A rental firm hires out six-axis industrial robot arms to plants that need one for a few months, for part handling, welding and machine tending. The arms move often, are set up by people new to them, get driven into things, and must be ready for the next customer quickly. The firm's own technicians repair them on site with hand tools.

The arm bolts to a concrete floor with M16 anchors. It plugs into the firm's existing control cabinet, which supplies 400 V three-phase through six servo drives, and 24 V. It works among dust and coolant splash, and must hold its load when power fails.

The maker is a small machine builder with its own machining shop and a foundry nearby. It has two fitters for final assembly. Tooling for the whole arm may cost 90,000 euros.

| Target | Value |
|---|---|
| Volume | 300 a year |
| Payload | 20 kg, centred 150 mm in front of the tool face |
| Reach, turning axis of the base to wrist centre | at least 1,600 mm |
| Travel about the base | at least 300° |
| Speed of the three main axes | at least 100°/s |
| Tool face | ISO 9409-1-80-6-M8 |
| Mass without cabinet | at most 350 kg |
| Transport | through a 900 mm door, arm folded |
| Protection | IP54 |
| Overrun at full speed, any axis of limited travel | no large part damaged; back in service by changing small parts |
| Motor change | on site, arm still anchored |
| Build cost without cabinet | about 15,000 euros |

The designer's answer:

**Holding 20 kg at full stretch**

The hardest case is the arm held out level. I take 960 mm from shoulder to elbow and 720 mm on to the wrist centre, with the forearm's line 55 mm above the elbow axis. The shoulder sits 85 mm ahead of the base axis, so reach is 85 + 960 + √(720² + 55²) = 1,767 mm.

The tool face is 134 mm beyond the wrist and the payload 150 mm beyond that, so the payload hangs 1,966 mm from the shoulder: 20 × 9.81 × 1.966 = 386 N m. I estimate the moving links at 98 kg, centred 0.92 m out, or another 884 N m. Axis 2 must hold about 1,270 N m. The same sum gives about 370 N m at axis 3 and 60 N m at axis 5.

A gas-spring balancer would relieve axis 2, but it is one more thing to wear and to make safe between hires. A 12 N m motor through 160:1, less 16% loss, gives 12 × 160 × 0.84 = 1,610 N m, so I leave the balancer out. Axis 3 gets 4.5 N m through the same ratio, 600 N m. Axis 5 gets 1.27 N m through 100:1, less a third, 84 N m.

Axis 2 holds that load for hours. The axis 1 motor has a rotor of 94 mm by 40 mm, and at 12 N m its air gap carries 12 / (2π × 0.047² × 0.040) = 22 kPa. A 114 mm rotor brings this down to 15 kPa and so runs cooler. I give axis 2 that wider stack in its own housing, but keep the shaft, brake, encoder and cap of axis 1, so one spare of each fits both axes.

**Where the drives sit**

Cycloidal reducers with their own main bearings carry axes 1 to 3, where shocks are worst. Strain wave reducers carry the wrist, where size counts.

In the base, the motor stands beside the axis and drives a 36.75:1 reducer through a spur pair of 33 and 108 teeth. A coaxial motor would fill the middle. I need that for a tube of 46 mm bore, in which a 22 mm harness and a 9 mm cable simply twist through 340°. A slip ring for five servo cables would cost far more.

The upper arm stands on one side only. A two-sided arm needs a second bearing in line at each end. The price of one side is twist: the 76 kg beyond the elbow, payload included, lies 148 mm beside the arm's middle, 110 N m, which a closed hollow section takes easily: 0.5 MPa of shear in 8 mm walls.

Both wrist motors, 1.75 kg each, lie in the fork. Behind the elbow they would need three shafts one inside the other. Leaving them 520 and 455 mm out costs axis 3 only 1.75 × 9.81 × 0.975 = 17 N m. Belts drive the tilt reducer on one side and, on the other, a cross shaft with mitre gears to the tool reducer. No cable then crosses the tilt axis.

Axis 4 is hollow, so the wrist cables run inside. Its 25 mm bore passes a 17.5 mm plug beside a 7 mm cable.

**Running into the end**

Hire arms will overrun. In each of axes 1 to 5 one soft, cheap piece gives way, but only above the drive's peak force. On axis 1 a rod in the turret meets a 32 mm pin of S355 standing in a slot of the base. It bends at 345 × 32³ / 6 = 1.88 kN m, or 21 kN at its 88 mm lever; the drive's peak gives 2,900 / 0.164 = 18 kN, which already yields the pin's skin but doesn't fold it. A lid in the turntable, turned over the pin, lets it be drawn out from above.

On axis 2, buffers of pure aluminium, 19 mm across, start to flow near 284 mm² × 105 MPa = 30 kN, against 3,900 / 0.189 = 21 kN from the drive. Axis 3 has aluminium blocks and axis 4 a steel finger that bends. Rubber would do for gentle contact, but takes too little energy in this space; I estimate 890 J on axis 1. The pin takes less: it meets the end of its slot after about 0.4 rad, so 1.88 × 0.4 = 0.75 kJ, and the drive pushes in more.

Without a stop on axis 5 a tool could strike the fork. Two small buffers of the same aluminium, 8 mm across, stand on a boss between the fork's cheeks and meet the nose of the tilting body 1.5° past its travel. They start to flow near 50 mm² × 105 MPa = 5.3 kN, against 200 / 0.106 = 1.9 kN from the drive. I estimate 45 J at full speed, and drive and load push in another 260 N m × 0.079 = 21 J. At 7.8 kN on average, a buffer takes these 66 J in 8.4 mm of its 20, or 4.5°. A tool up to 170 mm wide still clears the fork then; for a wider one the travel is set shorter in the controller, but an overrun can pass that limit, and the tool may then strike the fork. The buffers are unscrewed from above and below, with the wrist in place.

Late in its stroke a shoulder buffer may reach 55 kN, a moment of 10.4 kN m at the floor, the arm's weight and sideways jolt aside. The outer anchors stand in pairs 361 mm from the tilting line, so the worst one sees 10.4 / (4 × 0.361) = 7.2 kN. Whether the concrete bears it isn't shown: each pair stands only 56 mm apart, so the anchors' maker must confirm it, or they must move apart.

**Castings within the tooling money**

At 300 a year, die-casting tools for the large links would use up the tooling money, and weldments would take labour the shop lacks. Sand castings need only patterns and core boxes. Base, turntable and turret are ductile iron: stiff, cheap and low down. The castings from the upper arm outward are A356-T6, because each kilogram there loads axis 2. Draft is 1.5°, and machined faces carry 3 mm of stock.

The upper arm has 8 mm walls. If only its two flanks worked, some 60 mm high and 230 mm apart, the drive's peak would put 3,900 / 0.23 = 17 kN on 480 mm², 35 MPa. An overrun's 10.4 kN m gives 94 MPa, and A356-T6 yields near 165 MPa. Stiffness sets the section.

Motor housings, shafts and flanges are turned, which suits the shop. Lids and plates are laser-cut. Only the motor caps are moulded, since one large cap serves two axes and 600 a year pay for its mould.

**Assembly and repair**

Turret, turntable and first reducer are bolted together and lowered into the base. The motors of axes 1 to 3 are built on the bench as cartridges. Shoulder, upper arm and elbow follow. The harness is drawn in with its plugs on, and split glands close round it. Last, the complete wrist slides into the slit steel neck, held by four clamp screws and eight radial ones. A damaged wrist can be swapped whole.

On axes 2 and 3 a screw through the reducer's middle draws the input gear onto the motor shaft. It is reached through the arm's hub, so the motor comes off without taking the reducer apart.

**Check**

- Payload: met in drive torque, by calculation. Axis 2 needs 1,270 of 1,600 N m, axis 3 370 of 600, axis 4 60 of 110, axis 5 60 of 84. The links are still to be weighed, and the tilting load on the reducers' main bearings is to be confirmed with their maker.
- Reach: met, 1,767 mm. Base travel: met, 340°.
- Speed: met. Axis 2 is slowest at 110°/s, which asks 2,933 rpm; 3.7 kW at 12 N m is 2,944 rpm.
- Tool face: met, six M8 and a dowel hole on 80 mm, spigot 100 mm.
- Mass: estimated at 270 to 300 kg, to be weighed.
- Door: met, 776 mm across the feet.
- IP54: to be tested. Gaskets, lip seals and sealant close most joints. Turret on turntable, reducer cup on elbow housing, end shields on the motors of axes 2 and 3, reducer and bevel carrier of axis 5 on the fork, and flange ring on tilting body have none yet and need sealant.
- Power failure: met on axes 2 to 4 by the brakes' ratings. That of axis 2 holds 20 × 160 = 3,200 N m, that of axis 3 1,280, that of axis 4 320. The wrist servos' brakes are to be confirmed.
- Overrun: missed on axis 1 by calculation until pin and slot are enlarged; to be tested on axes 1 to 5. On axis 5 the test must also show that the reducer bears the jolt of its own motor. Missed on axis 5 with a tool wider than 170 mm, which can strike the fork before a buffer has stopped it. Longer buffers for such tools must be designed. Axis 6 has no hard stop, but nothing in the arm is hurt if it turns on. The elbow's blocks can be changed only with the forearm drawn off its hub, which is slow; they need a way out sideways.
- Motor change: missed on axis 1, whose motor comes out from below, so the arm must leave its anchors. Missed on axis 4 too: its rotor is bonded on over the screws of its shaft, so it comes out only together with the reducer, once wrist and neck are off. The others are met, with the arm propped. The arm can't be released until the base is taller and has a side hatch for the motor of axis 1, and the rotor shaft of axis 4 has a joint to the reducer that comes apart from behind. Two things have to be worked out. The base must stay stiff round a hatch for a motor 182 mm wide and 150 mm long, which has to sink 40 mm to free its pinion and has 8 mm under it. The joint must find room in a shaft whose wall is 5.5 mm under the rotor.
- Build and tooling cost: not costed. Sand castings, shared motor parts, two identical stock wrist servos and no slip ring serve it. Both need quotes before release.
- Cabinet: the firm has to be asked whether its six drives suit these motors, their encoders and the connector.
- Volume: not shown; the two fitters' hours per arm are still to be worked out.

Other weak spots: the harness loops outside the castings at shoulder and elbow, protected only by wear sleeves; a guard for them has to be designed. Axis 5 at its full 300°/s turns its motor at 5,000 rpm, and axis 6 at 450°/s turns its own at 3,750, both beyond the 3,000 rpm of their rated power, so these speeds are for short moves. The lifting points are low on the base, under the folded arm's centre of gravity, so only the slings keep it from tipping over. They must move above that centre before the first arm is shipped; where they can sit has to be worked out from the folded arm's weighed centre and from the room that the slings need beside the upper arm. The model has none of these changes yet: it still has the lower base without a side hatch, the bonded rotor on axis 4, the low lifting points, the small stop pin and slot, the elbow's blocks without a way out sideways and the unguarded harness loops.

design.py (build123d, millimetres) builds the pieces and their assembly, and ends with product, the parts list, where each made piece names the folder of its shop programs. Its other words: bodies: what moves as one, the first standing still; joins: how the copies of a body hold; joints: a tree, each at 0 in the pose drawn; couples: gears, screws, belts and cables; cables: drawn only; order: each copy with the way it comes from, and how far; show: about six seconds of the product at work; stands: false if it is held, hung or bolted down; mounted: what a wall, door or bench holds; yearly: how many are made in a year; spec: the ratings, loads, sizes and flows of such a product; drives: what moves each axis; tools: tool points with their payload. Part 1 of 5:

FILE: design.py
"""Six-axis floor-mounted robot arm, 20 kg payload."""
import math
from bisect import bisect
from functools import cache, partial
from itertools import accumulate
from types import SimpleNamespace as Sizes

from build123d import *


def ring(radius, count, start=0.0):
    return at_angles(radius, [start + 360 * k / count for k in range(count)])


def at_angles(radius, angles):
    return [(radius * math.cos(math.radians(a)), radius * math.sin(math.radians(a))) for a in angles]


def grid(half_x, half_y, x=0.0, y=0.0):
    return [(x + i * half_x, y + j * half_y) for i, j in ((1, 1), (-1, 1), (-1, -1), (1, -1))]


def flipped(plane):
    return Plane(plane.origin, plane.x_dir, -plane.z_dir)


def level(z):
    return Plane.XY.offset(z)


def facing(angle, radius, z):
    """An upright plane that looks away from the z axis at that bearing."""
    (x, y), = at_angles(1, [angle])
    return Plane((radius * x, radius * y, z), (-y, x, 0), (x, y, 0))


# ---- Standard sizes. Cut edges that are drawn square and lie open to the hand are broken by EDGE_BREAK, in the program or by tumbling
EDGE_BREAK = 0.3
PITCH = {3: 0.5, 4: 0.7, 5: 0.8, 6: 1.0, 8: 1.25, 10: 1.5, 12: 1.75, 16: 2.0}
CLEARANCE = {3: 3.4, 4: 4.5, 5: 5.5, 6: 6.6, 8: 9, 10: 11, 16: 17.5}
HEAD = {3: 5.5, 4: 7, 5: 8.5, 6: 10, 8: 13, 10: 16, 16: 24}  # ISO 4762
BUTTON = {4: (7.6, 2.2), 5: (9.5, 2.75), 6: (10.5, 3.3)}  # ISO 7380
COUNTERBORE = {3: 6.5, 4: 8, 5: 10, 6: 11, 8: 15, 10: 18}
FINE = 1.5  # pitch of glands, sockets, plugs and the lock nut
BEARINGS = {"6002": (15, 32, 9), "6003": (17, 35, 10), "6004": (20, 42, 12), "6005": (25, 47, 12), "3203": (17, 40, 17.5), "6808": (40, 52, 7), "6814": (70, 90, 10), "6916": (80, 110, 16)}
LEAD, LEAD_1 = -0.5, -1.0  # the third number of a corner: a chamfer if negative, a radius if positive
SLIP = 0.03  # a side, off a spigot
FIT = 0.012  # a side, off a pilot that centres a shaft: turned to g5, in a bore finished to H6
MILLED = 0.05  # a side, more in a bore that the boring head can't cut
TIGHT = 0.006  # a side, on a bearing seat
PRESS = 0.02  # a side, on a press fit
DRAFT, PRINT, SPOT_FACE, STOCK = 1.5, 25, 2, 3  # of castings: core prints, depth of spot faces, machining stock
SLOPE = math.tan(math.radians(DRAFT))
LARGE_DOWEL, SMALL_DOWEL = Sizes(d=8, length=20, seat=12), Sizes(d=6, length=12, seat=7)  # seat: how deep it is pressed in
PIN_PRESS = 0.02  # on the diameter of a diamond pin's shank, p6 in a reamed hole
DIAMOND_LAND, DIAMOND_WAIST = 0.2, 0.7  # of a diamond pin's head, in diameters. It clocks what a spigot centres, and leaves the radius free
SEAL_LEAD = (2 * math.tan(math.radians(30)), 2)  # across and along: the mouth of a bore that takes an O-ring
MARK_D, MARK_DEPTH = 4, 2.5  # of dimples. Two of them line up across each joint at its zero, which finds the motor's turn; the encoder does the rest
ENTRY, ENTRY_HOLE, ENTRY_SCREWS, HARNESS = (60, 48, 4), 40, grid(24, 18), 22  # the split glands, and the hole under them that the harness's plugs pass
LOOP_BEND, TRUMPET, WEAR_SLEEVE = 5 * HARNESS, 42, 26  # each gland ends in a trumpet that leads the harness off at this radius
LUG_REACH, LUG_BARREL, EARTH_THREAD = 10, 9, 12

# ---- Axes
SHOULDER_AHEAD, SHOULDER_HEIGHT = 85, 560
UPPER_ARM, ELBOW_OFFSET, FOREARM = 960, 55, 720
ARM_LEAN, FOREARM_DIP = 30, 4.5
SHOULDER = Plane((0, -SHOULDER_AHEAD, SHOULDER_HEIGHT), (0, 0, 1), (-1, 0, 0))  # z runs along axis 2, toward the upper arm
ARM = SHOULDER.location * Rot(0, 0, -ARM_LEAN)
ELBOW_BEND = 90 + FOREARM_DIP - ARM_LEAN
FORE = ARM * Pos(UPPER_ARM, 0, 0) * Rot(0, 0, -ELBOW_BEND) * Pos(0, ELBOW_OFFSET, 0) * Rot(-90, 0, 0)  # x runs along axis 4
WRIST = FORE * Pos(FOREARM, 0, 0)
ELBOW = Plane((0, 0, -ELBOW_OFFSET), (1, 0, 0), (0, -1, 0))  # axis 3, in the forearm's frame
ROLL = Plane.YZ  # axes 4 and 6, in the frames of forearm and wrist
NEAR, FAR = Plane.XZ, flipped(Plane.XZ)  # the two sides of the fork
# The stops bring axes 2 and 3 to rest before the upper arm meets the base, at 145.5 degrees, and before the fork meets the upper arm, at 72.
RANGES = {1: (-170, 170), 2: (-60, 140), 3: (-155, 67), 4: (-170, 170), 5: (-120, 120), 6: (-360, 360)}  # from upper arm upright, forearm level

# ---- Base
BASE_R, BASE_SKIRT, BASE_NECK_R, BASE_NECK, BASE_DECK, BASE_WALL = 289, 90, 203, 131, 164, 9
BASE_SHOULDER_R = 223
FOOT_ROOT, FOOT_TIP, FOOT_END, FOOT_PLATE, FOOT_RIB, FOOT_RIB_TIP = (250, 90), (366, 72), 388, 14, 10, 46
FOOT_BAY, FOOT_BLEND = 277, 12  # the ribs blend into the skirt
ANCHORS, ANCHOR_FACE = [p for a in (0, 90, 180, 270) for p in at_angles(362, (a - 4.4, a + 4.4))], 32
BASE_DOWELS, DOWEL_D = at_angles(320, (0, 180)), 12
BASE_BOSS_R, BASE_BOSS, J1_SEAT, GEAR_ROOM_R, GEAR_FLOOR = 134, 124, 178, 86, 133
SOLE, SOLE_R, SOLE_T, SOLE_SCREWS, SOLE_THREAD = 7, 276, 2, ring(267, 24, 7.5), 8.5
LEDGE_R, LEDGE_TOP = 258, 21  # the sole plate's gasket lies on it all round
HATCH_R, HATCH_Z, HATCH, WINDOW, HATCH_T = 278, 46, (146, 70), (120, 50), 4
HATCH_SCREWS, CONNECTOR_BEARING, BATTERY_BEARING = grid(67, 28), 45, 135
CONNECTOR, CONNECTOR_CUT, CONNECTOR_SCREWS, CONNECTOR_DEPTH = (140, 43, 4), (112, 35), grid(65, 16), 26  # bulkhead housing of size 24 B
POST_R, POST, TWIN_CLAMP, TWIN_CABLES = 170, (24, 44), (20, 54, 28), ((HARNESS, 17), (9, -12))  # it holds the fixed ends of the cables that twist in axis 1
BASE_EARTH = at_angles(100, [67])[0]
LIFT_SCREW, LIFT_THREAD, LIFT_POINTS = 12, 22, [facing(bearing, BASE_R, 55) for bearing in (0, 90, 180, 270)]  # four swivel rings lift the folded robot; set screws shut the holes
LIFT_BOSS = Sizes(width=30, depth=36, top=110, bottom=42)  # it hangs from the rib inside the skirt, and gives each ring its whole thread in a blind hole
BASE_MARK = facing(90, BASE_NECK_R, BASE_DECK - 6)
BOARD, BOARD_SCREWS, BOARD_STANDOFF, STANDOFF_D = (112, 44, 1.6), grid(51, 17), 8, 4.2
BOARD_ROUND, BOARD_PLUGS = 5, [(-42, 0), (42, 0)]  # 24 V in, encoder supply out
CELL_HOLDERS, HOLDER_PEGS = [(33, 9.2), (33, -9.2)], [(-2.75, -6), (-49.2, 6)]  # for AA cells

# ---- Axis 1: hollow cycloidal reducer behind a spur pair
MODULE, PINION_TEETH, WHEEL_TEETH, BACKLASH, J1_RATIO = 1.5, 33, 108, 0.08, 36.75
J1_MOTOR_BEARING, J1_CENTRES = 225, MODULE * (PINION_TEETH + WHEEL_TEETH) / 2
J1_MOTOR = (Rot(0, 0, J1_MOTOR_BEARING) * Pos(J1_CENTRES, 0, BASE_BOSS))
J1 = Sizes(bottom=154, pilot=165, pilot_r=99.5, flange_r=125, flange_top=200, output_r=84, face=226, input_r=45, input_end=149, bore_r=30, bolt_seat=168)
J1_CASE_SCREWS = at_angles(116, [J1_MOTOR_BEARING + 56.25 + 22.5 * k for k in range(12)])
J1_OUTPUT_SCREWS, J1_DOWEL, J1_DRAIN, DRAIN_D, WHEEL_SCREWS = ring(66, 12, 15), (66, 0), (0, 66), 6, ring(38.5, 6)
WHEEL_FROM, WHEEL_TO, PINION_WIDTH = 136, 152, 19
J1_INLET = facing(CONNECTOR_BEARING, BASE_NECK_R + 1, GEAR_FLOOR + 10)  # grease goes in under the reducer
TUBE_R, TUBE_SPIGOT_R, TUBE_BORE_R, TUBE_TOP, TUBE_LEAD = 27.5, 26, 23, 256, (1.5, 5)
TUBE_SEAL, TUBE_SEAL_SEAT = (2 * TUBE_R, 72, 8), 8.5  # in the turntable's underside: its lip faces the grease, which presses it on its shoulder

# ---- Turntable, stop rod and turret
TABLE_BOTTOM, TABLE_BRIM, TABLE_TOP, TABLE_UNDER, TABLE_R, TABLE_BRIM_R = 167, 186, 226, 214, 201, 212
HUB_R, HUB_TOP, HUB_SPIGOT_R, HUB_SPIGOT = 100, 243, 45, 250
INDEX_R, INDEX_GROOVE = 112, 5
INDEX_FLUTES = ring(INDEX_R, 18, 5)
J1_OUTLET, J1_OUTLET_WAY = facing(90, HUB_R + 1, (TABLE_TOP + HUB_TOP) / 2), HUB_R + 4 - J1_DRAIN[1]  # and leaves over it
TABLE_MARK = facing(90, TABLE_R, TABLE_BOTTOM + 6)
ROD_AT, ROD_R, ROD_BOTTOM, ROD_THREAD = (38, -159), 11, 184, 17
SOCKET_R, SOCKET_TOP, SOCKET_SPIGOT_R, SOCKET_BOTTOM, SOCKET_BOSS_R = 21, 284, 17, 200, 30
STOP_BEARING, STOP_R = math.degrees(math.atan2(ROD_AT[1], ROD_AT[0])) + 180, math.hypot(*ROD_AT)
STOP_PIN, STOP_SLOT, STOP_WALL = Sizes(r=16, head_r=14, foot=42, root=96, head=176, top=197, screw=8, thread=12), (92, 33), 8
STOP_LID, STOP_WINDOW, STOP_LID_SCREWS = (60, 116, 3), (38, 76), grid(10, 47)  # turned over the pin, this window shows it and lets it out by its thread
STOP_LID_PLANE = Plane(Rot(0, 0, 62) * Pos(STOP_R, 0, TABLE_TOP))
DRUM_R, DRUM_BOTTOM, DRUM_TOP, DRUM_WALL, DRUM_FLOOR = 124, 255, 343, 9, 265
HOUSING_R, HOUSING_NEAR, HOUSING_FAR = 146, 49, -72
BRACKET_NEAR, BRACKET_FAR, BRACKET_FRONT, BRACKET_CHIN, BRACKET_BACK, BRACKET_ROOT = -16, 68, -212, 412, 62, -75
NOTCH_X, NOTCH_TOP, NOTCH_BACK = (6, 54), 432, -128
PEDESTAL_X, PEDESTAL_TOP, PEDESTAL_BACK = -70, 398, 78
PAD, PAD_SCREWS, PAD_THREAD = (48, 48, 4), grid(17, 17), 10
PEDESTAL_FRONT = BRACKET_ROOT - 3.5
PAD_PLANE = Plane((-45, PEDESTAL_FRONT + 45 * SLOPE, 371), (1, -SLOPE, 0), (-SLOPE, -1, 0))
TURRET_GLAND = Plane((24, BRACKET_BACK + 8, 396), (1, 0, 0), (0, 1, 0))
SEAM_PLANE, SEAM = Plane((22, -213, 493), (1, 0, 0), (0, -1, 0)), (106, 3, 1.4)  # across the shoulder housing, over the bracket
LID_R, LID_T, LID_ANGLES, LID_Z = 144, 2, (-68, -34), (-66, 20)  # the curved lid over the grease port
LID_SCREWS, LID_THREAD = [(a, z) for a in (-63, -39) for z in (-58, 12)], 8
J2_INLET, GREASE_THREAD = (-51, -16.5, LID_R), 13  # bearing, height and radius; it opens behind the reducer
J2_WALL, J2_MOTOR, MOTOR_ROOM_R, SHOULDER_COVER_R, SHOULDER_COVER_T = -21, -33, 122, 138, 4
SHOULDER_COVER_SCREWS, SHOULDER_COVER_GLAND = ring(131, 6), at_angles(103, [130])[0]
# A lug on the arm carries a buffer of pure aluminium at each end; one meets the pad, the other an anvil on the turret. They bear the drive's peak; an overrun
# upsets them at 30 to 55 kN, which takes 570 J in 4.3 degrees. They flow at 135 MPa at most, under the yield of the castings, and are unscrewed by hand.
J2_BUFFER, J2_STOP_R, J2_STOP_Z = Sizes(r=9.5, foot_r=15, foot=5, tip=49, screw=8, tail=12, relief=3), 189, 53
ARM_LUG = Sizes(bearing=-16.5, spread=24, half=20, top=36, root=96, web=14)  # spread: to the tip of a buffer. To reach the pad, the front one stands 25 out beside the arm
ANVIL = Sizes(bearing=ARM_LUG.bearing + ARM_LUG.spread - RANGES[2][0] + 0.7, root=(120, 62), tip=(206, 22), top=68, back=-18)
J2_MARK_BEARING = 110
CLAMP_HOLES = [(-5, 464), (59, 464)]  # for a customer's cable clamp, on the bracket's front

# ---- Axes 2 and 3: coaxial cycloidal reducers; sizes along z from the middle plane of the arm
J2 = Sizes(ratio=160, back=-17, body_r=118, flange_r=144, flange=(HOUSING_NEAR, 60), nose_r=112, nose=69, output_r=102, face=72, pilot_r=40, socket=-23, input_r=19)
J3 = Sizes(ratio=160, back=70, body_r=79, flange_r=99, flange=(99, 109), nose_r=80, nose=127, output_r=75, face=131, pilot_r=25, socket=-26, input_r=15)
J2_CASE_SCREWS, J3_CASE_SCREWS, RING_SCREWS = ring(131.5, 30, 5), ring(90, 16, 18.75), ring(109, 40)
J2_OUTPUT_SCREWS = at_angles(88, [123 + 72 * k + d for k in range(5) for d in (-14, 0, 14, 36)])
J3_OUTPUT_SCREWS = at_angles(66, [a + d for d in (0, 180) for a in (51, 69, 87, 122, 150, 180, 208)])
J2_CASE_DOWELS, J3_CASE_DOWELS = ring(131.5, 2, 11), ring(90, 1, 300)  # a dowel and a diamond pin centre the case of axis 2 on its motor; a diamond pin clocks the ring of axis 3
J2_BORE_R = J2.body_r + 0.15  # the pins centre that case, so its bore stands clear and only takes the O-ring
J2_DOWEL, J3_DOWEL = at_angles(88, [148])[0], at_angles(66, [105])[0]
PILOT, DRAW_WEB, OUTLET, OUTLET_WAY = 4, 8, 16, 22  # a screw through the middle draws the input gear on its shaft; the grease leaves by the same hole

# ---- Upper arm: x along it, y0 to y1 across, z0 to z1 thick, fullness, widest line
ARM_MID, ARM_WALL = 148, 8
ARM_ROWS = [(-122, -122, 122, 62, 163, (8, 10), ARM_MID), (10, -122, 122, 62, 169, (8, 10), ARM_MID), (130, -122, 122, 68, 179, (6, 8), ARM_MID), (280, -120, 118, 88, 189, (4.5, 6), ARM_MID),
            (480, -123, 111, 106, 198, (4, 6), ARM_MID), (690, -126, 106, 121, 201, (4, 7), ARM_MID), (850, -121, 105, 123, 199, (5, 8), ARM_MID), (955, -110, 106, 123, 195, (8, 9), ARM_MID), (1066, -110, 106, 123, 190, (8, 9), ARM_MID)]
ARM_RELIEFS, ARM_BOSSES = (186, 256), (106, 100)  # radii on the inner face, at shoulder and elbow
ARM_ROOM = (65, 900)
SHOULDER_DISH, ELBOW_DISH, DISH_ROUND = Sizes(floor=91, floor_r=99, top=185, top_r=109), Sizes(floor=143, floor_r=78, top=205, top_r=93), 5
ARM_PORTS, ARM_PORT, ARM_LID, ARM_LID_T, ARM_LID_SCREWS, ARM_LID_THREAD, ARM_GLAND = [(300, 40, 78), (590, 40, 104)], (92, 60), (124, 92), 4, grid(53, 37), 10, (0, 7)
ARM_EARTH = flipped(Plane((ARM_PORTS[0][0] - 26, ARM_PORTS[0][1] - 10, ARM_MID + 14)))  # inside, across from the lower hand hole
ARM_PLUG, ARM_PLUG_THREAD = Plane((490, 110, ARM_MID + 14), (1, 0, 0), (0, 1, 0)), 18  # a screw shuts the hole for the eye that lifts the loose arm, 20 kg
ARM_DIMPLES = [*(Plane(spot) for spot in ((100, 88, 176), (146, -25, 180), (342, -41, 192), (610, 0, 200), (880, -62, 198))),
               *(Plane(spot, (1, 0, 0), (0, -1, 0)) for spot in ((100, -122, 152), (292, -119, 116)))]
ARM_MARKS = [facing(J2_MARK_BEARING, 121, 100), Plane(Pos(UPPER_ARM, 0) * facing(45, 105, ARM_MID).location)]
# A lug of the elbow ring meets a buffer of pure aluminium at each end of a sector that is cast on the arm. They bear the drive's peak; an overrun upsets them
# at 25 to 41 kN, which takes 185 J in 3.5 degrees. They show in the gap over the ring, and are changed with the forearm drawn off its hub.
J3_BUFFER, J3_STOP_R, J3_STOP_BEARING = (20, 24, 12), 92, 52.5
RING_LUG, SECTOR = Sizes(r=101, half=14.5, top=133, floor=120, track=(70, 104)), Sizes(radii=(81, 103), height=10, floor=3, track=(77, 107))  # half: degrees to a buffer's middle
SECTOR_HALF, TRACK_ROUND = 180 - RING_LUG.half - (RANGES[3][1] - RANGES[3][0]) / 2 - 1, 3.2
SECTOR_PLANE = Plane(Pos(UPPER_ARM, 0) * Rot(0, 0, J3_STOP_BEARING + 90 - sum(RANGES[3]) / 2) * flipped(level(J3.face)).location)

# ---- Elbow: radius and place along axis 4
NOSE, NOSE_R, BELL_END, BELL_R, ELBOW_WALL = 110, 67, -202, 128, 7
ELBOW_CURVE = [(79, 84), (82, 40), (88, -10), (99, -55), (117, -100), (126, -140), (BELL_R, -172)]
ELBOW_BARREL_R, CUP_SEAT, J3_MOTOR, J3_MOTOR_WALL = 76, 50, -36, 9
CUP = Sizes(r=90, bore_r=81, floor=60, cone=72, flange=88, step=90, flange_r=115, spigot_r=26, bevel=10, seat_r=84)  # cone: where its wall begins to widen to the rim; bevel: it keeps its seat clear of the neck's bearing
J3_INLET = facing(285, CUP.r + 1, CUP.floor + 6)
CUP_SCREWS, CUP_DOWEL, CUP_WALL, RING_R, RING_TOP = ring(60, 12, 15), (60, 0), 14, 120, 124
RING_MARK = facing(135, RING_R, RING_TOP - 6)
ELBOW_DIMPLES = [Plane((-38, 0, 94)), Plane((NOSE - 6, NOSE_R, 0), (1, 0, 0), (0, 1, 0))]  # behind the lug, and the zero of axis 4
BULKHEAD = (-116, -128)
BELL_SCREWS, BELL_BORE_R, REAR_RIM, REAR_DOME, REAR_NOTCH = ring(120.5, 16, 11.25), 112, -244, -296, 16
BELL_REGISTER = (127, 12)  # radius and length: cut with the pilot of axis 4, it is the datum from which the nose is bored
BELL_ENTRY = Plane((-165, 0, -BELL_R - 1), (0, 1, 0), (0, 0, -1))
BELL_SIDE, TOOL_PORTS = Plane((0, BELL_R - 3, 0), (1, 0, 0), (0, 1, 0)), ((-172, 16), (-148, 12))  # place and thread of the socket and the air port for a tool
BELL_OUTLET, CABLE_GLAND = (-160, 32), 16  # on that side too: the cable of axis 3 leaves by a gland of its own
BLOCK_TOP, BLOCK_FRONT, BLOCK_BACK, BLOCK_BOTTOM, BLOCK_HALF, BLOCK_SCREWS = -84, 96, 24, -133, 28, [(85, -13), (85, 13)]
FIN_PITCH, FIN_GAP, FIN_DEPTH, FINS, FIN_LIP, BLOCK_ROUND = 10, 5, 6, 6, 4, 6
BLOCK_GROOVES, BLOCK_GROOVE = (11, 19), (4, 1.5)  # down its front
BAND_PLANE = Plane((0, 0, 87), (0, 1, 0), (math.cos(math.radians(42)), 0, -math.sin(math.radians(42))))
BAND_WIDTH, BAND_T, BAND_FOOT, BAND_LUG = 16, 6, 52, 5

# ---- Axis 4: hollow strain wave reducer and motor in the bell
J4 = Sizes(ratio=80, face=-104, output_r=45, pilot_r=56, flange_r=71, flange=-138, back_r=50, back=-158, input_r=30.5, input_end=-166, bore_r=18)
J4_CASE_SCREWS, J4_OUTPUT_SCREWS, J4_DOWEL, J4_INPUT_SCREWS = ring(64, 12), ring(38.5, 12, 15), (38.5, 0), ring(26, 6)
# A tooth of the roll shaft meets a soft finger that is screwed in from below. An overrun bends the finger at 7 to 10 kN, which takes 125 J in 16 degrees.
J4_TOOTH = Sizes(r=55.5, root_half=6.3, tip_half=4, fillet=4.2)
FINGER = Sizes(r=9.5, length=73, tip_half=2.5, wedge=26, spigot_r=14, spigot=12, flange_r=28, flange=7, boss=21, thread=15)
FINGER_PLANE, FINGER_SCREWS = Plane((-97, 0, -122), (1, 0, 0), (0, 0, -1)), ring(21, 4, 45)
SHAFT_R, SHAFT_BORE_R, SHAFT_FLANGE, SHAFT_END = 24, 12.5, -92, 154
TAPER_FROM, TAPER, NECK_NUT = 72, 10, (40, 62, 12)  # the nut, tightened to 330 N m, draws the neck on a taper of 1 in 10, which takes bending and torque without play
NECK_KEY, NECK_KEY_R, NECK_KEY_MIDDLE = 6, 22, 120
GUARD_R, GUARD_FROM, GUARD_TO, ROLL_CABLES = 15, -254, -80, 5  # the guard tube is pressed into the roll shaft, and its tail runs in a bearing behind the encoder
SUPPORT, GUARD_BEARING = Sizes(room_r=35, r=46.5, floor=-244, back=-251, notch=8, notch_bearing=195), Sizes(r=17, over=0.04, flange_r=21, flange=2, length=9)
INLINE_R, INLINE_LENGTH, BELL_PLUG = 8.75, 60, (-32, -70, -244)  # a mated pair of plugs; each passes the bore beside the other cable
HOLDER_T, HOLDER_RIM, HOLDER_GRIP = 6, 6, 0.4  # rubber plates keep these plugs still: one in a carrier on the roll shaft, one round the motor of axis 4
WRIST_PLUG_SPOTS = ring(INLINE_R + 2, 2)
PLUG_CARRIER = Sizes(r=27, room_r=22.5, mouth_r=25, shoulder=217)  # the fork's spigot slides over it with 5 to spare all round
NOSE_BORE_R, NOSE_BEARING, NOSE_SEAL = 47, 82, (90, 110, 8)

# ---- Neck, fork and wrist
NECK_R, NECK_FROM, NECK_TO, NECK_WEB, SPIGOT_R, SPIGOT_FROM, SPIGOT_BORE_R, SPIGOT_LEAD = 55, 112, 235, 132, 42, 146, 32, 3
NECK_SCREWS, NECK_SCREW_SEAT = grid(28.5, 13, 186.5), 48
NECK_PAD, NECK_PAD_FROM, NECK_PAD_ROUND, NECK_BLANK_R = (56, 30), 140, 11, 64  # the flats round these screws
SLIT, SLIT_FROM, PINCH_SEAT, PINCH_NOTCH, PINCH_THREAD = 4, 136, 9, 12, 11  # four screws across a slit in its underside clamp the neck on the fork
PINCH_SCREWS = [(155 + 20 * k, (NECK_R + SPIGOT_R) / 2) for k in range(4)]
NECK_DOWEL_SPOT, NECK_DOWEL = (0, 48), Sizes(d=6, length=24, seat=12)  # a diamond pin clocks the fork
HOSE_HOLES, HOSE_THREAD = [(186.5, -20), (186.5, 20)], 10  # on the far flat, for a customer's hose clamp
NECK_MARK, FORK_MARK = facing(0, NECK_R, NECK_FROM + 6), Plane((FOREARM, 104, -96), (1, 0, 0), (0, 0, -1))
FORK_SIDE, FORK_WALL, FORK_INNER, FORK_ROOM_END, THROAT, THROAT_HALF = 111, 7, 85, 554, 562, 87
FORK_ROWS = [(0, 398, 62, 97), (55, 402, 61, 97), (92, 415, 60, 97), (FORK_SIDE, 428, 58, 95)]  # y, centre and radius of the back end, radius at the wrist
FORK_BARREL_R, FORK_BARREL_FROM = 75, 352
BAY, BAY_FLOOR = (445, 46, 58), 97
GASKET_T, GASKET_GAP = 1, 0.85  # as cut, and as squeezed
FLOAT = 0.5  # behind a bearing that must take no thrust
COVER_ROWS = [(0, 428, 57, 94), (6, 429, 55, 92), (28, 466, 30, 45)]  # height, centre and radius of the back end, radius at the wrist
COVER_ROOM = [(0, *BAY), (21, 458, 28, 39)]
COVER_SCREWS = [(x, s * z) for x, z in ((465, 55), (535, 60), (600, 65), (660, 69), (FOREARM, 73), (FOREARM + 52, 52)) for s in (1, -1)] + [(FOREARM + 73, 0)]
COVER_SCREW_SEAT, COVER_PLUG, COVER_DISHES, COVER_DIMPLES = 5, 608, [(FOREARM, 64, 2), (524, 30, 1)], [(666, 24), (666, -24)]
J5_MOTOR_X, J6_MOTOR_X, SERVO, SERVO_LENGTH, SERVO_FLANGE, SERVO_WINDOW = 520, 455, 60, 142, 7, (66, 62)
SERVO_SCREWS, PLATE, PLATE_SCREWS = ring(35, 4, 45), (70, 90, 5), grid(12, 37.5)
PLATE_ROUND = 24  # the corners clear the end of the bay over the whole slot
PULLEY_FROM, PULLEY_TO, PULLEY_TEETH, BELT_PITCH, BELT_FROM, BELT_WIDTH, STUB_R = 106, 124, 28, 5, 114, 9, 7  # HTD 5M
PULLEY_R = PULLEY_TEETH * BELT_PITCH / 2 / math.pi - 0.57
WAVE = Sizes(flange_r=53.5, flange=8, body_r=43, body=-34, output_r=33, face=-40)  # size 25 strain wave reducer
WAVE_CASE_SCREWS, WAVE_DOWEL, J5_RATIO, J6_RATIO = ring(48, 10, 18), at_angles(27, [22.5])[0], 100, 50
J5_OUTPUT_SCREWS, J6_OUTPUT_SCREWS, WAVE_THREAD = ring(24, 8), ring(18, 8), 13  # M8 and M6
MITRE_MODULE, MITRE_TEETH, MITRE_BACK, MITRE_LENGTH = 2, 20, 37, 23
TILT_HALF, TILT_R, TILT_NOSE_R, TILT_NOSE, TILT_WALL, TILT_ROOM_R, J6_SEAT = 85, 66, 83.5, 118, 45, 40, 62
J6_FACE = J6_SEAT + WAVE.flange - WAVE.face
MITRE_PORTS, MITRE_WAY = [Plane(FAR.location * facing(bearing, TILT_R + 1, 20).location) for bearing in (90, 180)], TILT_R - TILT_ROOM_R + 2  # grease in and out
TILT_SEAM, TILT_SEAM_RING, TILT_SEAM_BEARING = (2, 1), 78, 40  # half width and depth of the seams round the barrel's ends and along it
TILT_MARK = Plane(FAR.location * facing(90, TILT_R, TILT_SEAM_RING - 7).location)
# Two buffers of pure aluminium on the fork's palm meet the nose square on its flank, at this angle and this far from axis 5. They bear the drive's peak;
# an overrun upsets them at 5 to 12 kN, which takes 66 J in 4.5 degrees.
J5_STOP, J5_STOP_R, J5_BUFFER = 121.5, 106, Sizes(r=4, foot_r=8, foot=4, tip=24, screw=8, tail=10, relief=3)
J5_BUFFER_SEATS = [Plane(Pos(FOREARM, 0, 0) * Rot(0, -way * J5_STOP, 0) * Plane((J5_STOP_R, 0, way * (TILT_NOSE_R + J5_BUFFER.tip)), (1, 0, 0), (0, 0, -way)).location) for way in (1, -1)]
PALM_BOSS = Sizes(half=13, knee=25, top=58)  # knee: the height at which its front begins to slope
BEZEL_R, BEZEL_TOP, BEZEL_BORE_R, BEZEL_SPIGOT_R, BEZEL_SCREWS, TOOL_SEAL = 81, 131, 59, 62, ring(69, 12, 3), (100, 115, 8)
BEZEL_SCREW_SEAT, BEZEL_THREAD = BEZEL_TOP - 5.5, 14
BEZEL_MARK = facing(0, BEZEL_R, BEZEL_TOP - 7)  # in line with the tool face's dowel hole
TOOL_FACE, TOOL_R, TOOL_SPIGOT_R, TOOL_PILOT = BEZEL_TOP + 3, 58, 50, 7  # the face that turns stands before the fixed ring, so that a tool of any width lies on it alone
TOOL_SCREW_SEAT = J6_FACE + 6
TOOL_SCREWS, TOOL_PILOT_R, TOOL_DOWEL = ring(40, 6, 30), 25, (40, 0)  # ISO 9409-1-80-6-M8

# ---- Built-in servo motors: z = 0 is the mounting face, the shaft points to +z
LARGE = Sizes(stator_r=66, rotor_r=47, stator=(-14, -54), head=6, barrel_r=76, flange_r=91, screw=8, screw_r=84, pilot_r=32, front="6005", rear="6003", seal=(25, 40, 6), seat_r=20, end_r=11, key=6,
              end=-59, shield=-71, brake_r=50, brake=22, hub_r=8, code_r=7, encoder_r=24, cap_r=64, rim_r=76, lead_r=56, earth=(55.5, 130), core=2.7)
SMALL = Sizes(stator_r=46, rotor_r=33, stator=(-13, -45), head=5, barrel_r=56, flange_r=68, screw=6, screw_r=62, pilot_r=CUP.spigot_r, front="6004", rear="6002", seal=(20, 35, 6), seat_r=16, end_r=9, key=6,
              end=-49, shield=-60, brake_r=35, brake=18, hub_r=7, code_r=6, encoder_r=24, cap_r=47, rim_r=56, lead_r=39, earth=(39.5, 130), core=2.2)
HOLLOW = Sizes(stator_r=46, rotor_r=33, stator=(-177, -196), head=5, barrel_r=56, rear="6808", seat_r=21.5, end=-202, shield=-212, brake_r=44, brake=17, hub_r=19.5, code_r=18.5, encoder_r=34, earth=(50, 255))
# Axis 2 holds the arm out for hours, so its motor has a wider stack on the large one's shaft, brake, encoder and cap: its rated torque asks 15 kPa of the air gap.
WIDE = Sizes(**{**vars(LARGE), "stator_r": 78, "rotor_r": 57, "barrel_r": 88, "flange_r": 103, "screw_r": 96, "lead_r": 62})
MOTOR_WALL, MOTOR_PILOT, MOTOR_SHOULDER, MOTOR_TIP, KEY_LENGTH, ENCODER, CAP_WALL, AIR_GAP = 10, 9, 10, 28, 14, 12, 3, 0.7
MOTOR_ANGLES, LEAD_BEARING, LEAD_HOLE = (60, 120, 240, 300), 90, 7
SOCKET, SOCKET_SCREWS = Sizes(square=26, flange=2.5, r=11, out=26, hole=17, inside=5), grid(10, 10)  # M23 with a square flange, screwed through the cap into a steel plate
SOCKET_BOX, SOCKET_WALL, SOCKET_PLATE = 38, 4, 3  # a box on the cap's side keeps its wires 14 from the brake
WINDING_GAP, BACK_PILOT = 2.5, 2  # air round the heads of the winding; the spigots that centre brake and encoder


# ---- Features that many pieces share

def segments(corners):
    """The closed outline through corners, as (start, end, middle of the arc or None)."""
    ends = []
    for before, corner, after in zip([corners[-1], *corners], corners, [*corners[1:], corners[0]]):
        p, size = Vector(*corner[:2]), corner[2] if len(corner) > 2 else 0
        u, v = (Vector(*before[:2]) - p).normalized(), (Vector(*after[:2]) - p).normalized()
        half = math.radians(u.get_angle(v)) / 2
        back = size / math.tan(half) if size > 0 else -size
        ends.append((p + u * back, p + v * back, p + (u + v).normalized() * (size / math.sin(half) - size) if size > 0 else None))
    runs = [run for (a, b, middle), (c, _, _) in zip(ends, [*ends[1:], ends[0]]) for run in ((a, b, middle), (b, c, None))]
    return [run for run in runs if (run[0] - run[1]).length > 1e-6]


def shape(corners):
    return Face(Wire([Edge.make_line(a, b) if middle is None else Edge.make_three_point_arc(a, middle, b) for a, b, middle in segments(corners)]))


def oblong(length, width, radius, x=0.0, y=0.0):
    return shape([(*p, radius) for p in grid(length / 2, width / 2, x, y)])


def disc(radius, x=0.0, y=0.0):
    return Face(Wire.make_circle(radius, Plane((x, y, 0))))


def oval(back_x, back_r, front_r):
    """Two arcs and their tangents; the front one lies about the wrist."""
    lean = math.asin((front_r - back_r) / (FOREARM - back_x))
    back, front = ([(x - r * math.sin(lean), s * r * math.cos(lean)) for s in (1, -1)] for x, r in ((back_x, back_r), (FOREARM, front_r)))
    return Wire([Edge.make_three_point_arc(back[0], (back_x - back_r, 0), back[1]), Edge.make_line(back[1], front[1]),
                 Edge.make_three_point_arc(front[1], (FOREARM + front_r, 0), front[0]), Edge.make_line(front[0], back[0])])


def turn(profile, plane=Plane.XY, mode=Mode.ADD):
    """Revolves a half section of (radius, z) corners about the plane's z axis."""
    face = profile if isinstance(profile, Face) else shape(profile)
    revolve(Plane(plane.origin, plane.x_dir, -plane.y_dir) * face, Axis(plane.origin, plane.z_dir), mode=mode)


def sleeve(inner, outer, z0, z1, edge=0.0):
    return [(inner, z0, edge if inner else 0), (outer, z0, edge), (outer, z1, edge), (inner, z1, edge if inner else 0)]


def raise_up(face, plane, height, mode=Mode.ADD):
    extrude(plane * face, amount=height, dir=plane.z_dir, mode=mode)


def sink(face, plane, depth):
    raise_up(face, plane, -depth, Mode.SUBTRACT)


def drafted(length, width, radius, plane, height, x=0.0, y=0.0, mode=Mode.ADD):
    """A rounded block that stands on the plane and narrows by the draft."""
    less = abs(height) * SLOPE
    loft([plane * oblong(length, width, radius, x, y), plane.offset(height) * oblong(length - 2 * less, width - 2 * less, radius - less, x, y)], ruled=True, mode=mode)


def holes(plane, spots, *steps, point=False, above=0.0):
    """Holes of (diameter, depth) steps under the plane; point: the drill's cone stays."""
    corners, top = [(0, above)], above
    for d, depth in steps:
        corners, top = [*corners, (d / 2, top), (d / 2, -depth)], -depth
    corners.append((0, top - point * steps[-1][0] / 2 * math.tan(math.radians(20))))
    tool = Solid.revolve(Plane.XZ * shape(corners), 360, Axis.Z)
    add([plane.location * Pos(x, y) * tool for x, y in spots], mode=Mode.SUBTRACT)


def ridge(plane, height, half, length=300):
    """Trims the machining stock over the plane to a roof along its x, which gives it draft both ways."""
    eaves = height - half * SLOPE
    raise_up(shape([(0, height), (half, eaves), (half, height + 10), (-half, height + 10), (-half, eaves)]), Plane(plane.location * Plane.YZ.offset(-length / 2).location), length, Mode.SUBTRACT)


def bearing_radii(number):
    bore, outside, width = BEARINGS[number]
    return bore / 2, outside / 2, width


def bearing_seats(number):
    inner, outer, width = bearing_radii(number)
    return inner + TIGHT, outer - TIGHT, width


def tapped(plane, spots, size, depth, above=0.0):
    holes(plane, spots, (size, depth), (size - PITCH[size], depth + 2.5 * PITCH[size]), point=True, above=above)


def cleared(plane, spots, size, depth, sunk=0.0, above=0.0):
    holes(plane, spots, *([(COUNTERBORE[size], sunk)] if sunk else []), (CLEARANCE[size], depth), above=above)


def dowel_holes(plane, spots, pin, pressed=False):
    """Reamed and blind, for the end that is pressed in or for the one that stands out."""
    holes(plane, spots, (pin.d, dowel_depth(pin, pressed)), point=True)


def dowel_depth(pin, pressed=False):
    return (pin.seat if pressed else pin.length - pin.seat) + 0.5


def dimples(*planes):
    for plane in planes:
        turn([(0, 2), (MARK_D / 2, 2), (MARK_D / 2, -MARK_DEPTH), (0, -MARK_DEPTH - MARK_D / 2 / math.tan(math.radians(118 / 2)))], plane, Mode.SUBTRACT)


def seal_lead(plane, radius):
    turn([(0, 0), (radius + SEAL_LEAD[0], 0), (radius, -SEAL_LEAD[1]), (0, -SEAL_LEAD[1])], plane, Mode.SUBTRACT)


def key_seat(radius, width, middle):
    """DIN 6885 A seat in a shaft, on its +x side."""
    sink(oblong(KEY_LENGTH, width, width / 2), Plane((radius, 0, middle), (0, 0, 1), (1, 0, 0)), 0.6 * width)


def keyway_top(radius, width):
    return radius + 0.4 * width + 0.4


def keyway(radius, width, z0, z1):
    raise_up(shape(grid(keyway_top(radius, width) / 2, width / 2, keyway_top(radius, width) / 2)), level(z0), z1 - z0, Mode.SUBTRACT)


def turned(profile):
    with BuildPart() as piece:
        turn(profile)
    return piece.part


def spur_gear(teeth):
    """Involute teeth of 20 degrees, one of them on +x."""
    pitch_r, angle = MODULE * teeth / 2, math.radians(20)
    base_r, root_r, tip_r = pitch_r * math.cos(angle), pitch_r - 1.25 * MODULE, pitch_r + MODULE
    involute = lambda a: math.tan(a) - a
    half = lambda r: (math.pi * MODULE / 2 - BACKLASH) / 2 / pitch_r + involute(angle) - involute(math.acos(min(base_r / r, 1)))
    spot = lambda r, a: (r * math.cos(a), r * math.sin(a))
    foot_r, edges, step = root_r + 0.3 * MODULE, [], 2 * math.pi / teeth
    root_half = half(foot_r) + 0.3 * MODULE / root_r
    for k in range(teeth):
        up, down = ([spot(root_r, k * step + s * root_half), *(spot(r, k * step + s * half(r)) for r in (foot_r, pitch_r, tip_r))] for s in (-1, 1))
        edges += [Edge.make_line(*up[:2]), Edge.make_three_point_arc(*up[1:]), Edge.make_three_point_arc(up[3], spot(tip_r, k * step), down[3]),
                  Edge.make_three_point_arc(*down[:0:-1]), Edge.make_line(down[1], down[0]), Edge.make_line(down[0], spot(root_r, (k + 1) * step - root_half))]
    return Face(Wire(edges))


# ---- Smooth bodies through rows of sizes

def section_at(x, y0, y1, z0, z1, n, mid, slope):
    """The outline across X at x: y0 to y1 wide at height mid, z0 to z1 high, n its fullness above and below."""
    y, half, edges = (y0 + y1) / 2, (y1 - y0) / 2, []
    for high, power in zip((z1 - mid, z0 - mid), n):
        lean = min(slope * abs(high), 0.6 * half)
        turns = [k * math.pi / 400 for k in range(401)]
        rise = [abs(math.sin(t)) ** (2 / power) if 0 < k < 400 else 0 for k, t in enumerate(turns)]
        fine = [Vector(x, y + (half - lean * r) * math.copysign(abs(math.cos(t)) ** (2 / power), math.cos(t)), mid + high * r) for t, r in zip(turns, rise)]
        run = [0, *accumulate((b - a).length for a, b in zip(fine, fine[1:]))]
        spots = [(bisect(run, s := run[-1] * (k / 20 - 0.7 * math.sin(math.tau * k / 20) / math.tau)) - 1, s) for k in range(1, 20)]  # closer together at the flanks
        points = [fine[0], *(fine[i] + (fine[i + 1] - fine[i]) * ((s - run[i]) / (run[i + 1] - run[i])) for i, s in spots), fine[-1]]
        ways = [Vector(0, -lean, way * high).normalized() * (0.3 * run[-1] / 20) for way in (1, -1)]
        edges.append(Edge.make_spline(points, ways, parameters=list(range(21)), scale=False))
    return Wire(edges)


def barrel_end(row, depth):
    """Rows that close an end as a barrel about z."""
    x, y0, y1, z0, z1, n, mid = row
    y, out = (y0 + y1) / 2, []
    for f in (0.12, 0.2, 0.3, 0.4, 0.5, 0.6, 0.7, 0.8, 0.87, 0.93, 0.97, 0.99, 1):
        high = 1 - (1 - f) ** 4 * 1.3
        out.append((x + depth * (1 - math.sqrt(1 - f * f)), y + (y0 - y) * f, y + (y1 - y) * f, mid + (z0 - mid) * high, mid + (z1 - mid) * high, n, mid))
    return out


def even(rows, count):
    """Rows at even steps, on curves that pass through the given ones and never overshoot them."""
    flat = [(*r[:5], *r[5], r[6]) for r in rows]
    steps = [math.hypot(b[0] - a[0], max(abs(v - u) for u, v in zip(a[1:5], b[1:5]))) for a, b in zip(flat, flat[1:])]
    rates = [[(v - u) / h for u, v in zip(a, b)] for a, b, h in zip(flat, flat[1:], steps)]
    slopes = [rates[0], *([2 * p * q / (p + q) if p * q > 0 else 0 for p, q in zip(a, b)] for a, b in zip(rates, rates[1:])), rates[-1]]
    out = []
    for i in range(count):
        s, k = i * sum(steps) / (count - 1), 0
        while k < len(steps) - 1 and s > steps[k]:
            s, k = s - steps[k], k + 1
        t, h = s / steps[k], steps[k]
        r = [(1 + 2 * t) * (1 - t) ** 2 * a + t * (1 - t) ** 2 * h * p + t * t * (3 - 2 * t) * b + t * t * (t - 1) * h * q for a, b, p, q in zip(flat[k], flat[k + 1], slopes[k], slopes[k + 1])]
        out.append((*r[:5], (r[5], r[6]), r[7]))
    return out


def smooth_body(rows):
    near = [(rows[max(k - 1, 0)], rows[min(k + 1, len(rows) - 1)]) for k in range(len(rows))]
    steep = [min(math.hypot(1, max(abs(b[1] - a[1]), abs(b[2] - a[2])) / (b[0] - a[0])), 4) for a, b in near]
    return Solid.make_loft([section_at(*r, SLOPE * s) for r, s in zip(rows, steep)])


# ---- Castings. Each body is the outside as cast; each room a core with its prints; stock is what their machined faces carry before they are cut.

@cache
def base_body(stock=0):
    end_x, end_y = FOOT_TIP
    splay = (FOOT_ROOT[1] - end_y) / (end_x - FOOT_ROOT[0])
    with BuildPart() as bay:
        corners = ((FOOT_BAY, 1, FOOT_BLEND), (FOOT_BAY, -1, FOOT_BLEND), (FOOT_END + 9, -1, 0), (FOOT_END + 9, 1, 0))
        raise_up(shape([(x, s * (end_y - FOOT_RIB + (end_x - x) * splay), blend) for x, s, blend in corners]), level(FOOT_PLATE), BASE_SKIRT - FOOT_PLATE)
        draft(bay.faces().sort_by(Axis.Z)[1:-1], flipped(level(BASE_SKIRT)), DRAFT)
    with BuildPart() as foot:
        plan = lambda less: Face(Wire([*Wire.make_polygon([(end_x - less, end_y - less), (FOOT_ROOT[0], FOOT_ROOT[1] - less), (FOOT_ROOT[0], less - FOOT_ROOT[1]), (end_x - less, less - end_y)], close=False).edges(),
                                       Edge.make_three_point_arc((end_x - less, less - end_y), (FOOT_END - less, 0), (end_x - less, end_y - less))]))
        loft([level(-stock) * plan(-stock * SLOPE), level(BASE_SKIRT) * plan(BASE_SKIRT * SLOPE)], ruled=True)
        side = [(FOOT_ROOT[0], -stock), (FOOT_END + 5, -stock), (FOOT_END + 5, FOOT_PLATE), (end_x + 1, FOOT_PLATE), (end_x, FOOT_RIB_TIP, 14), (BASE_R - 12, BASE_SKIRT - 1), (FOOT_ROOT[0], BASE_SKIRT - 1)]
        raise_up(shape(side), Plane.XZ.offset(-100), 200, Mode.INTERSECT)
        add(bay.part, mode=Mode.SUBTRACT)
    with BuildPart() as body:
        turn([(0, -stock), (BASE_R + 1 + stock * SLOPE, -stock), (BASE_R - 1.3, BASE_SKIRT, 5), (BASE_SHOULDER_R, BASE_NECK, 10), (BASE_NECK_R + 1, BASE_NECK + 1, 3), (BASE_NECK_R - stock * SLOPE, BASE_DECK + stock), (BASE_BOSS_R + stock, BASE_DECK + stock),
              (BASE_BOSS_R + 0.8 * stock, J1_SEAT + stock), (J1.pilot_r + MILLED - stock, J1_SEAT + stock), (J1.pilot_r + MILLED - 1.3 * stock, J1.bottom - 1 + stock), (GEAR_ROOM_R - stock, J1.bottom - 1 + stock),
              (GEAR_ROOM_R - 1.3 * stock, GEAR_FLOOR + stock), (0, GEAR_FLOOR + stock)])
        with PolarLocations(0, 4):
            add(foot.part)
    return body.part


POST_FOOT = Plane(Rot(0, 0, CONNECTOR_BEARING) * Pos(POST_R, 0, HATCH_Z + TWIN_CLAMP[2] / 2) * Rot(0, 180, 0))
STOP_PLANE = Plane(Rot(0, 0, STOP_BEARING) * Pos(STOP_R, 0))


@cache
def base_room(stock=0):
    with BuildPart() as room:
        inner = BASE_R - BASE_WALL
        turn([(0, -PRINT), (SOLE_R + 1, -PRINT), (SOLE_R + 2, -STOCK), (SOLE_R + 2, SOLE - stock), (LEDGE_R, SOLE - stock), (LEDGE_R, LEDGE_TOP - 1), (inner - 0.5, LEDGE_TOP, 3),
              (inner - 2.5, BASE_SKIRT - 6, 5), (BASE_SHOULDER_R - 2, BASE_NECK - BASE_WALL - 1), (BASE_NECK_R - BASE_WALL, BASE_NECK - BASE_WALL, 5), (BASE_NECK_R - BASE_WALL - 1, BASE_DECK - 12, 5),
              (BASE_BOSS_R + 1, BASE_DECK - 12, 5), (BASE_BOSS_R, BASE_BOSS - stock), (0, BASE_BOSS - stock)])
        turn([(0, BASE_BOSS - stock), (LARGE.flange_r + 4, BASE_BOSS - stock), (LARGE.flange_r + 5, BASE_DECK), (0, BASE_DECK)], Plane(J1_MOTOR * Pos(0, 0, -BASE_BOSS)), Mode.SUBTRACT)
        for angle in (0, 90, 180, 270):
            drafted(140, 14, 4, Plane(Rot(0, 0, angle)).offset(BASE_DECK), 92 - BASE_DECK, x=212, mode=Mode.SUBTRACT)
            drafted(2 * LIFT_BOSS.depth, LIFT_BOSS.width, 6, Plane(Rot(0, 0, angle)).offset(LIFT_BOSS.top), LIFT_BOSS.bottom - LIFT_BOSS.top, x=BASE_R, mode=Mode.SUBTRACT)
        for bearing in (CONNECTOR_BEARING, BATTERY_BEARING):
            drafted(60, HATCH[0] + 44, 6, Plane(Rot(0, 0, bearing)).offset(BASE_SKIRT + 20), SOLE + 2 - BASE_SKIRT - 20, x=HATCH_R + 12, mode=Mode.SUBTRACT)
        length, width = (size + 2 * STOP_WALL + 3 for size in STOP_SLOT)
        drafted(width, length, width / 2 - 2, STOP_PLANE.offset(BASE_DECK), STOP_PIN.root - STOP_WALL - BASE_DECK, mode=Mode.SUBTRACT)
        drafted(width - 6, width + 22, width / 2 - 5, STOP_PLANE.offset(STOP_PIN.root), STOP_PIN.foot - STOP_WALL - STOP_PIN.root, mode=Mode.SUBTRACT)
        deck = Plane(Rot(0, 0, CONNECTOR_BEARING)).offset(BASE_DECK)
        drafted(80, 22, 4, deck, GEAR_FLOOR - 1 - BASE_DECK, x=(BASE_BOSS_R + BASE_NECK_R) / 2 - 3, mode=Mode.SUBTRACT)  # round the grease way
        drafted(*POST, 6, deck, POST_FOOT.origin.Z - BASE_DECK, x=POST_R, mode=Mode.SUBTRACT)
    return room.part


def hatch_plane(bearing):
    return facing(bearing, HATCH_R, HATCH_Z)


MOTOR_RECESS = [(2 * LARGE.pilot_r, 31), (30, 42)]  # for the pinion, and for its screw


J1_WAY, J2_WAY_END = BASE_NECK_R - GEAR_ROOM_R + 1.5, J2.body_r - 2


def grease_way(plane, depth):
    holes(plane, [(0, 0)], (10, GREASE_THREAD), (10 - PITCH[10], depth), point=True, above=2)


def stop_slot():
    length, width = STOP_SLOT
    return oblong(width, length, width / 2)

def make_base():
    with BuildPart() as base:
        add(base_body())
        add(base_room(), mode=Mode.SUBTRACT)
        holes(level(FOOT_PLATE), ANCHORS, (ANCHOR_FACE, SPOT_FACE), (CLEARANCE[16], FOOT_PLATE))
        holes(level(FOOT_PLATE), BASE_DOWELS, (DOWEL_D, FOOT_PLATE))
        turn([(0, J1_SEAT), (J1.pilot_r + 1, J1_SEAT), (J1.pilot_r, J1_SEAT - 1), (0, J1_SEAT - 1)], mode=Mode.SUBTRACT)
        holes(level(GEAR_FLOOR), [(0, 0)], (2 * TUBE_SPIGOT_R, GEAR_FLOOR - BASE_BOSS))
        cleared(level(J1_SEAT), J1_CASE_SCREWS, 10, J1_SEAT - BASE_BOSS)
        under = flipped(Plane(J1_MOTOR))
        holes(under, [(0, 0)], (2 * LARGE.flange_r + 12, 0), *MOTOR_RECESS, above=30)
        tapped(under, motor_screws(LARGE), LARGE.screw, 17)
        seal_lead(under, LARGE.pilot_r)
        tapped(flipped(Plane((*BASE_EARTH, BASE_BOSS))), [(0, 0)], 5, EARTH_THREAD)
        tapped(POST_FOOT, [(0, 0)], 6, 15)
        tapped(flipped(level(SOLE)), SOLE_SCREWS, 5, SOLE_THREAD)
        raise_up(stop_slot(), STOP_PLANE.offset(STOP_PIN.root), BASE_DECK - STOP_PIN.root, Mode.SUBTRACT)
        holes(STOP_PLANE.offset(STOP_PIN.root), [(0, 0)], (2 * STOP_PIN.r, STOP_PIN.root - STOP_PIN.foot))
        for bearing in (CONNECTOR_BEARING, BATTERY_BEARING):
            plane = hatch_plane(bearing)
            raise_up(oblong(HATCH[0] + 30, HATCH[1] + 4, 10), plane, 20, Mode.SUBTRACT)
            sink(oblong(*WINDOW, 10), plane, 24)
            tapped(plane, HATCH_SCREWS, 5, 10)
        grease_way(J1_INLET, J1_WAY)
        for plane in LIFT_POINTS:
            tapped(plane, [(0, 0)], LIFT_SCREW, LIFT_THREAD, above=1)
        dimples(BASE_MARK)
    return base.part


@cache
def turntable_body(stock=0):
    with BuildPart() as body:
        turn([(0, TABLE_BOTTOM - stock), (TABLE_R - stock / 30, TABLE_BOTTOM - stock), (TABLE_R + 0.6, TABLE_BRIM), (TABLE_BRIM_R, TABLE_BRIM), (TABLE_R - 0.275 * stock, TABLE_TOP + stock), (HUB_R + 1.2 * stock, TABLE_TOP + stock), (HUB_R + stock, HUB_TOP + stock),
              (HUB_SPIGOT_R - SLIP + 1.2 * stock, HUB_TOP + stock), (HUB_SPIGOT_R - SLIP + stock, HUB_SPIGOT + stock), (0, HUB_SPIGOT + stock)])
    return body.part


def turntable_room(stock=0):
    with BuildPart() as room:
        turn([(0, TABLE_TOP - stock), (J1.output_r + MILLED - 1.2 * stock, TABLE_TOP - stock), (J1.output_r + MILLED - stock, TABLE_UNDER), (TABLE_R - 13, TABLE_UNDER, 6), (TABLE_R - 11.5, TABLE_BOTTOM - STOCK),
              (TABLE_R - 13, TABLE_BOTTOM - PRINT), (0, TABLE_BOTTOM - PRINT)])
        boss = Plane(Rot(0, 0, STOP_BEARING + 180)).offset(TABLE_UNDER)
        drafted(3 * SOCKET_BOSS_R, 2 * SOCKET_BOSS_R, SOCKET_BOSS_R - 2, boss, SOCKET_BOTTOM - TABLE_UNDER, x=STOP_R + SOCKET_BOSS_R / 2, mode=Mode.SUBTRACT)
    return room.part


def stop_window():
    return oblong(*STOP_WINDOW, STOP_WINDOW[0] / 2)


def make_turntable():
    with BuildPart() as table:
        add(turntable_body())
        add(turntable_room(), mode=Mode.SUBTRACT)
        holes(flipped(level(TABLE_TOP)), [(0, 0)], (TUBE_SEAL[1], TUBE_SEAL_SEAT), (2 * TUBE_R + 5, HUB_SPIGOT - TABLE_TOP))
        turn([(0, TABLE_TOP), (TUBE_SEAL[1] / 2 + 1, TABLE_TOP), (TUBE_SEAL[1] / 2, TABLE_TOP + 1), (0, TABLE_TOP + 1)], mode=Mode.SUBTRACT)
        cleared(level(HUB_TOP), J1_OUTPUT_SCREWS, 10, HUB_TOP - TABLE_TOP)
        holes(level(TABLE_TOP), [ROD_AT], (2 * SOCKET_SPIGOT_R, TABLE_TOP - SOCKET_BOTTOM))
        sink(stop_window(), STOP_LID_PLANE, TABLE_TOP - TABLE_UNDER + 1)
        holes(STOP_LID_PLANE, STOP_LID_SCREWS, (5, TABLE_TOP - TABLE_UNDER + 1))
        dowel_holes(flipped(Plane((*J1_DOWEL, TABLE_TOP))), [(0, 0)], LARGE_DOWEL)
        grease_way(J1_OUTLET, J1_OUTLET_WAY)
        holes(flipped(Plane((*J1_DRAIN, TABLE_TOP))), [(0, 0)], (DRAIN_D, J1_OUTLET.origin.Z - TABLE_TOP))
        dimples(TABLE_MARK)
    return table.part


def on_housing(angle, z, radius):
    """A plane that looks out of the shoulder housing at that bearing."""
    return Plane(SHOULDER.location * facing(angle, radius, z).location)


TURRET_MARK = on_housing(J2_MARK_BEARING, HOUSING_NEAR - 7, HOUSING_R - 4)


def anvil_section(z):
    """Its face, on local y = 0 where the buffer meets it, has the draft of the casting."""
    (root, foot), (tip, nose), less = ANVIL.root, ANVIL.tip, abs(z) * SLOPE
    face = less - J2_STOP_Z * SLOPE
    return Plane(SHOULDER.location * Rot(0, 0, ANVIL.bearing)).offset(z) * shape([(root, face), (tip - less, face, 4), (tip - less, nose - less, 10), (root, foot - less)])


@cache
def turret_body(stock=0):
    with BuildPart() as body:
        turn([(0, HUB_TOP - 2 * stock), (INDEX_R, HUB_TOP - 2 * stock), (INDEX_R, DRUM_BOTTOM - 4), (INDEX_R - 3, DRUM_BOTTOM - 3), (INDEX_R - 3, DRUM_BOTTOM - 1), (DRUM_R, DRUM_BOTTOM, 5), (DRUM_R, DRUM_TOP - 1, 12), (0, DRUM_TOP + 4)])
        if stock:
            ridge(Plane((0, 0, HUB_TOP), (0, 1, 0), (0, 0, -1)), 1.9 * stock, INDEX_R + 8)
        turn([(0, HOUSING_NEAR + stock), (HOUSING_R - 4, HOUSING_NEAR + stock), (HOUSING_R - 3.5, 32), (HOUSING_R + 1.3, 26, 4), (HOUSING_R + 2, 0), (HOUSING_R, HOUSING_FAR + 5), (HOUSING_R - 5 - stock, HOUSING_FAR - stock), (0, HOUSING_FAR - stock)], SHOULDER)
        for x in (BRACKET_NEAR, BRACKET_FAR):
            bracket = lambda d: shape([(BRACKET_ROOT + d + 30, DRUM_TOP - 15), (BRACKET_BACK - d, DRUM_TOP - 15), (BRACKET_BACK - d, SHOULDER_HEIGHT - 30), (BRACKET_FRONT + d, SHOULDER_HEIGHT - 30), (BRACKET_FRONT + d, BRACKET_CHIN + d, 5)])
            loft([Plane.YZ * bracket(0), Plane.YZ.offset(x) * bracket(abs(x) * SLOPE)], ruled=True)
            for_gland = Plane((0, BRACKET_BACK, TURRET_GLAND.origin.Z), (0, 1, 0), (1, 0, 0))
            drafted(24, ENTRY[1] + 8, 5, for_gland, 0.9 * x, x=-0.5)
        rows = [(0, 0), (PEDESTAL_X + 16, 1.4), (PEDESTAL_X + 7, 4.5), (PEDESTAL_X + 2, 11), (PEDESTAL_X, 20)]
        loft([Plane.YZ.offset(x) * shape([(PEDESTAL_FRONT - x * SLOPE, DRUM_TOP - 15), (PEDESTAL_BACK + x * SLOPE, DRUM_TOP - 15), (PEDESTAL_BACK + x * SLOPE, PEDESTAL_TOP + 2 - drop, 8),
                                          (PEDESTAL_FRONT - x * SLOPE, PEDESTAL_TOP + 2 - drop, 3)]) for x, drop in rows], ruled=True)
        for z in (ANVIL.top, ANVIL.back):
            loft([anvil_section(0), anvil_section(z)], ruled=True)
        turn([(0, HOUSING_NEAR + stock), (HOUSING_R + 2, HOUSING_NEAR + stock), (HOUSING_R + 2, HOUSING_NEAR + STOCK + 1), (HOUSING_R + 3, ANVIL.top + 1), (0, ANVIL.top + 1)], SHOULDER, Mode.SUBTRACT)
    return body.part


@cache
def turret_room(stock=0):
    with BuildPart() as room:
        turn([(0, HUB_TOP - PRINT - 1), (HUB_SPIGOT_R - stock, HUB_TOP - PRINT), (HUB_SPIGOT_R - stock, DRUM_FLOOR), (DRUM_R - DRUM_WALL, DRUM_FLOOR, 6), (DRUM_R - DRUM_WALL, DRUM_TOP - DRUM_WALL - 1, 6), (0, DRUM_TOP - DRUM_WALL)])
        raise_up(oblong(64, 104, 12, 26, -2), level(DRUM_TOP - 20), 100)
        raise_up(oblong(25, 90, 8, 45.5, -25), level(410), 80)
        turn([(0, HOUSING_NEAR + PRINT), (J2.body_r - stock - 1, HOUSING_NEAR + PRINT), (J2_BORE_R - stock, HOUSING_NEAR + STOCK), (J2_BORE_R - stock, J2_WALL + stock), (WIDE.pilot_r - stock, J2_WALL + stock), (WIDE.pilot_r - stock, J2_MOTOR - stock),
              (WIDE.pilot_r, J2_MOTOR - STOCK), (MOTOR_ROOM_R, J2_MOTOR - STOCK, 5), (MOTOR_ROOM_R, HOUSING_FAR - STOCK), (MOTOR_ROOM_R - 1, HOUSING_FAR - PRINT), (0, HOUSING_FAR - PRINT)], SHOULDER)
    return room.part


J2_MOTOR_PLACE = SHOULDER.location * Pos(0, 0, J2_MOTOR)


TURRET_WALL, BELL_WALL = 24, 22  # under the glands


def entry_face():
    return oblong(ENTRY[0] + 28, ENTRY[1] + 12, 8)


def notch():
    return shape([(NOTCH_X[0], DRUM_TOP + 10), (NOTCH_X[1], DRUM_TOP + 10), (NOTCH_X[1], NOTCH_TOP, 10), (NOTCH_X[0], NOTCH_TOP, 10)])
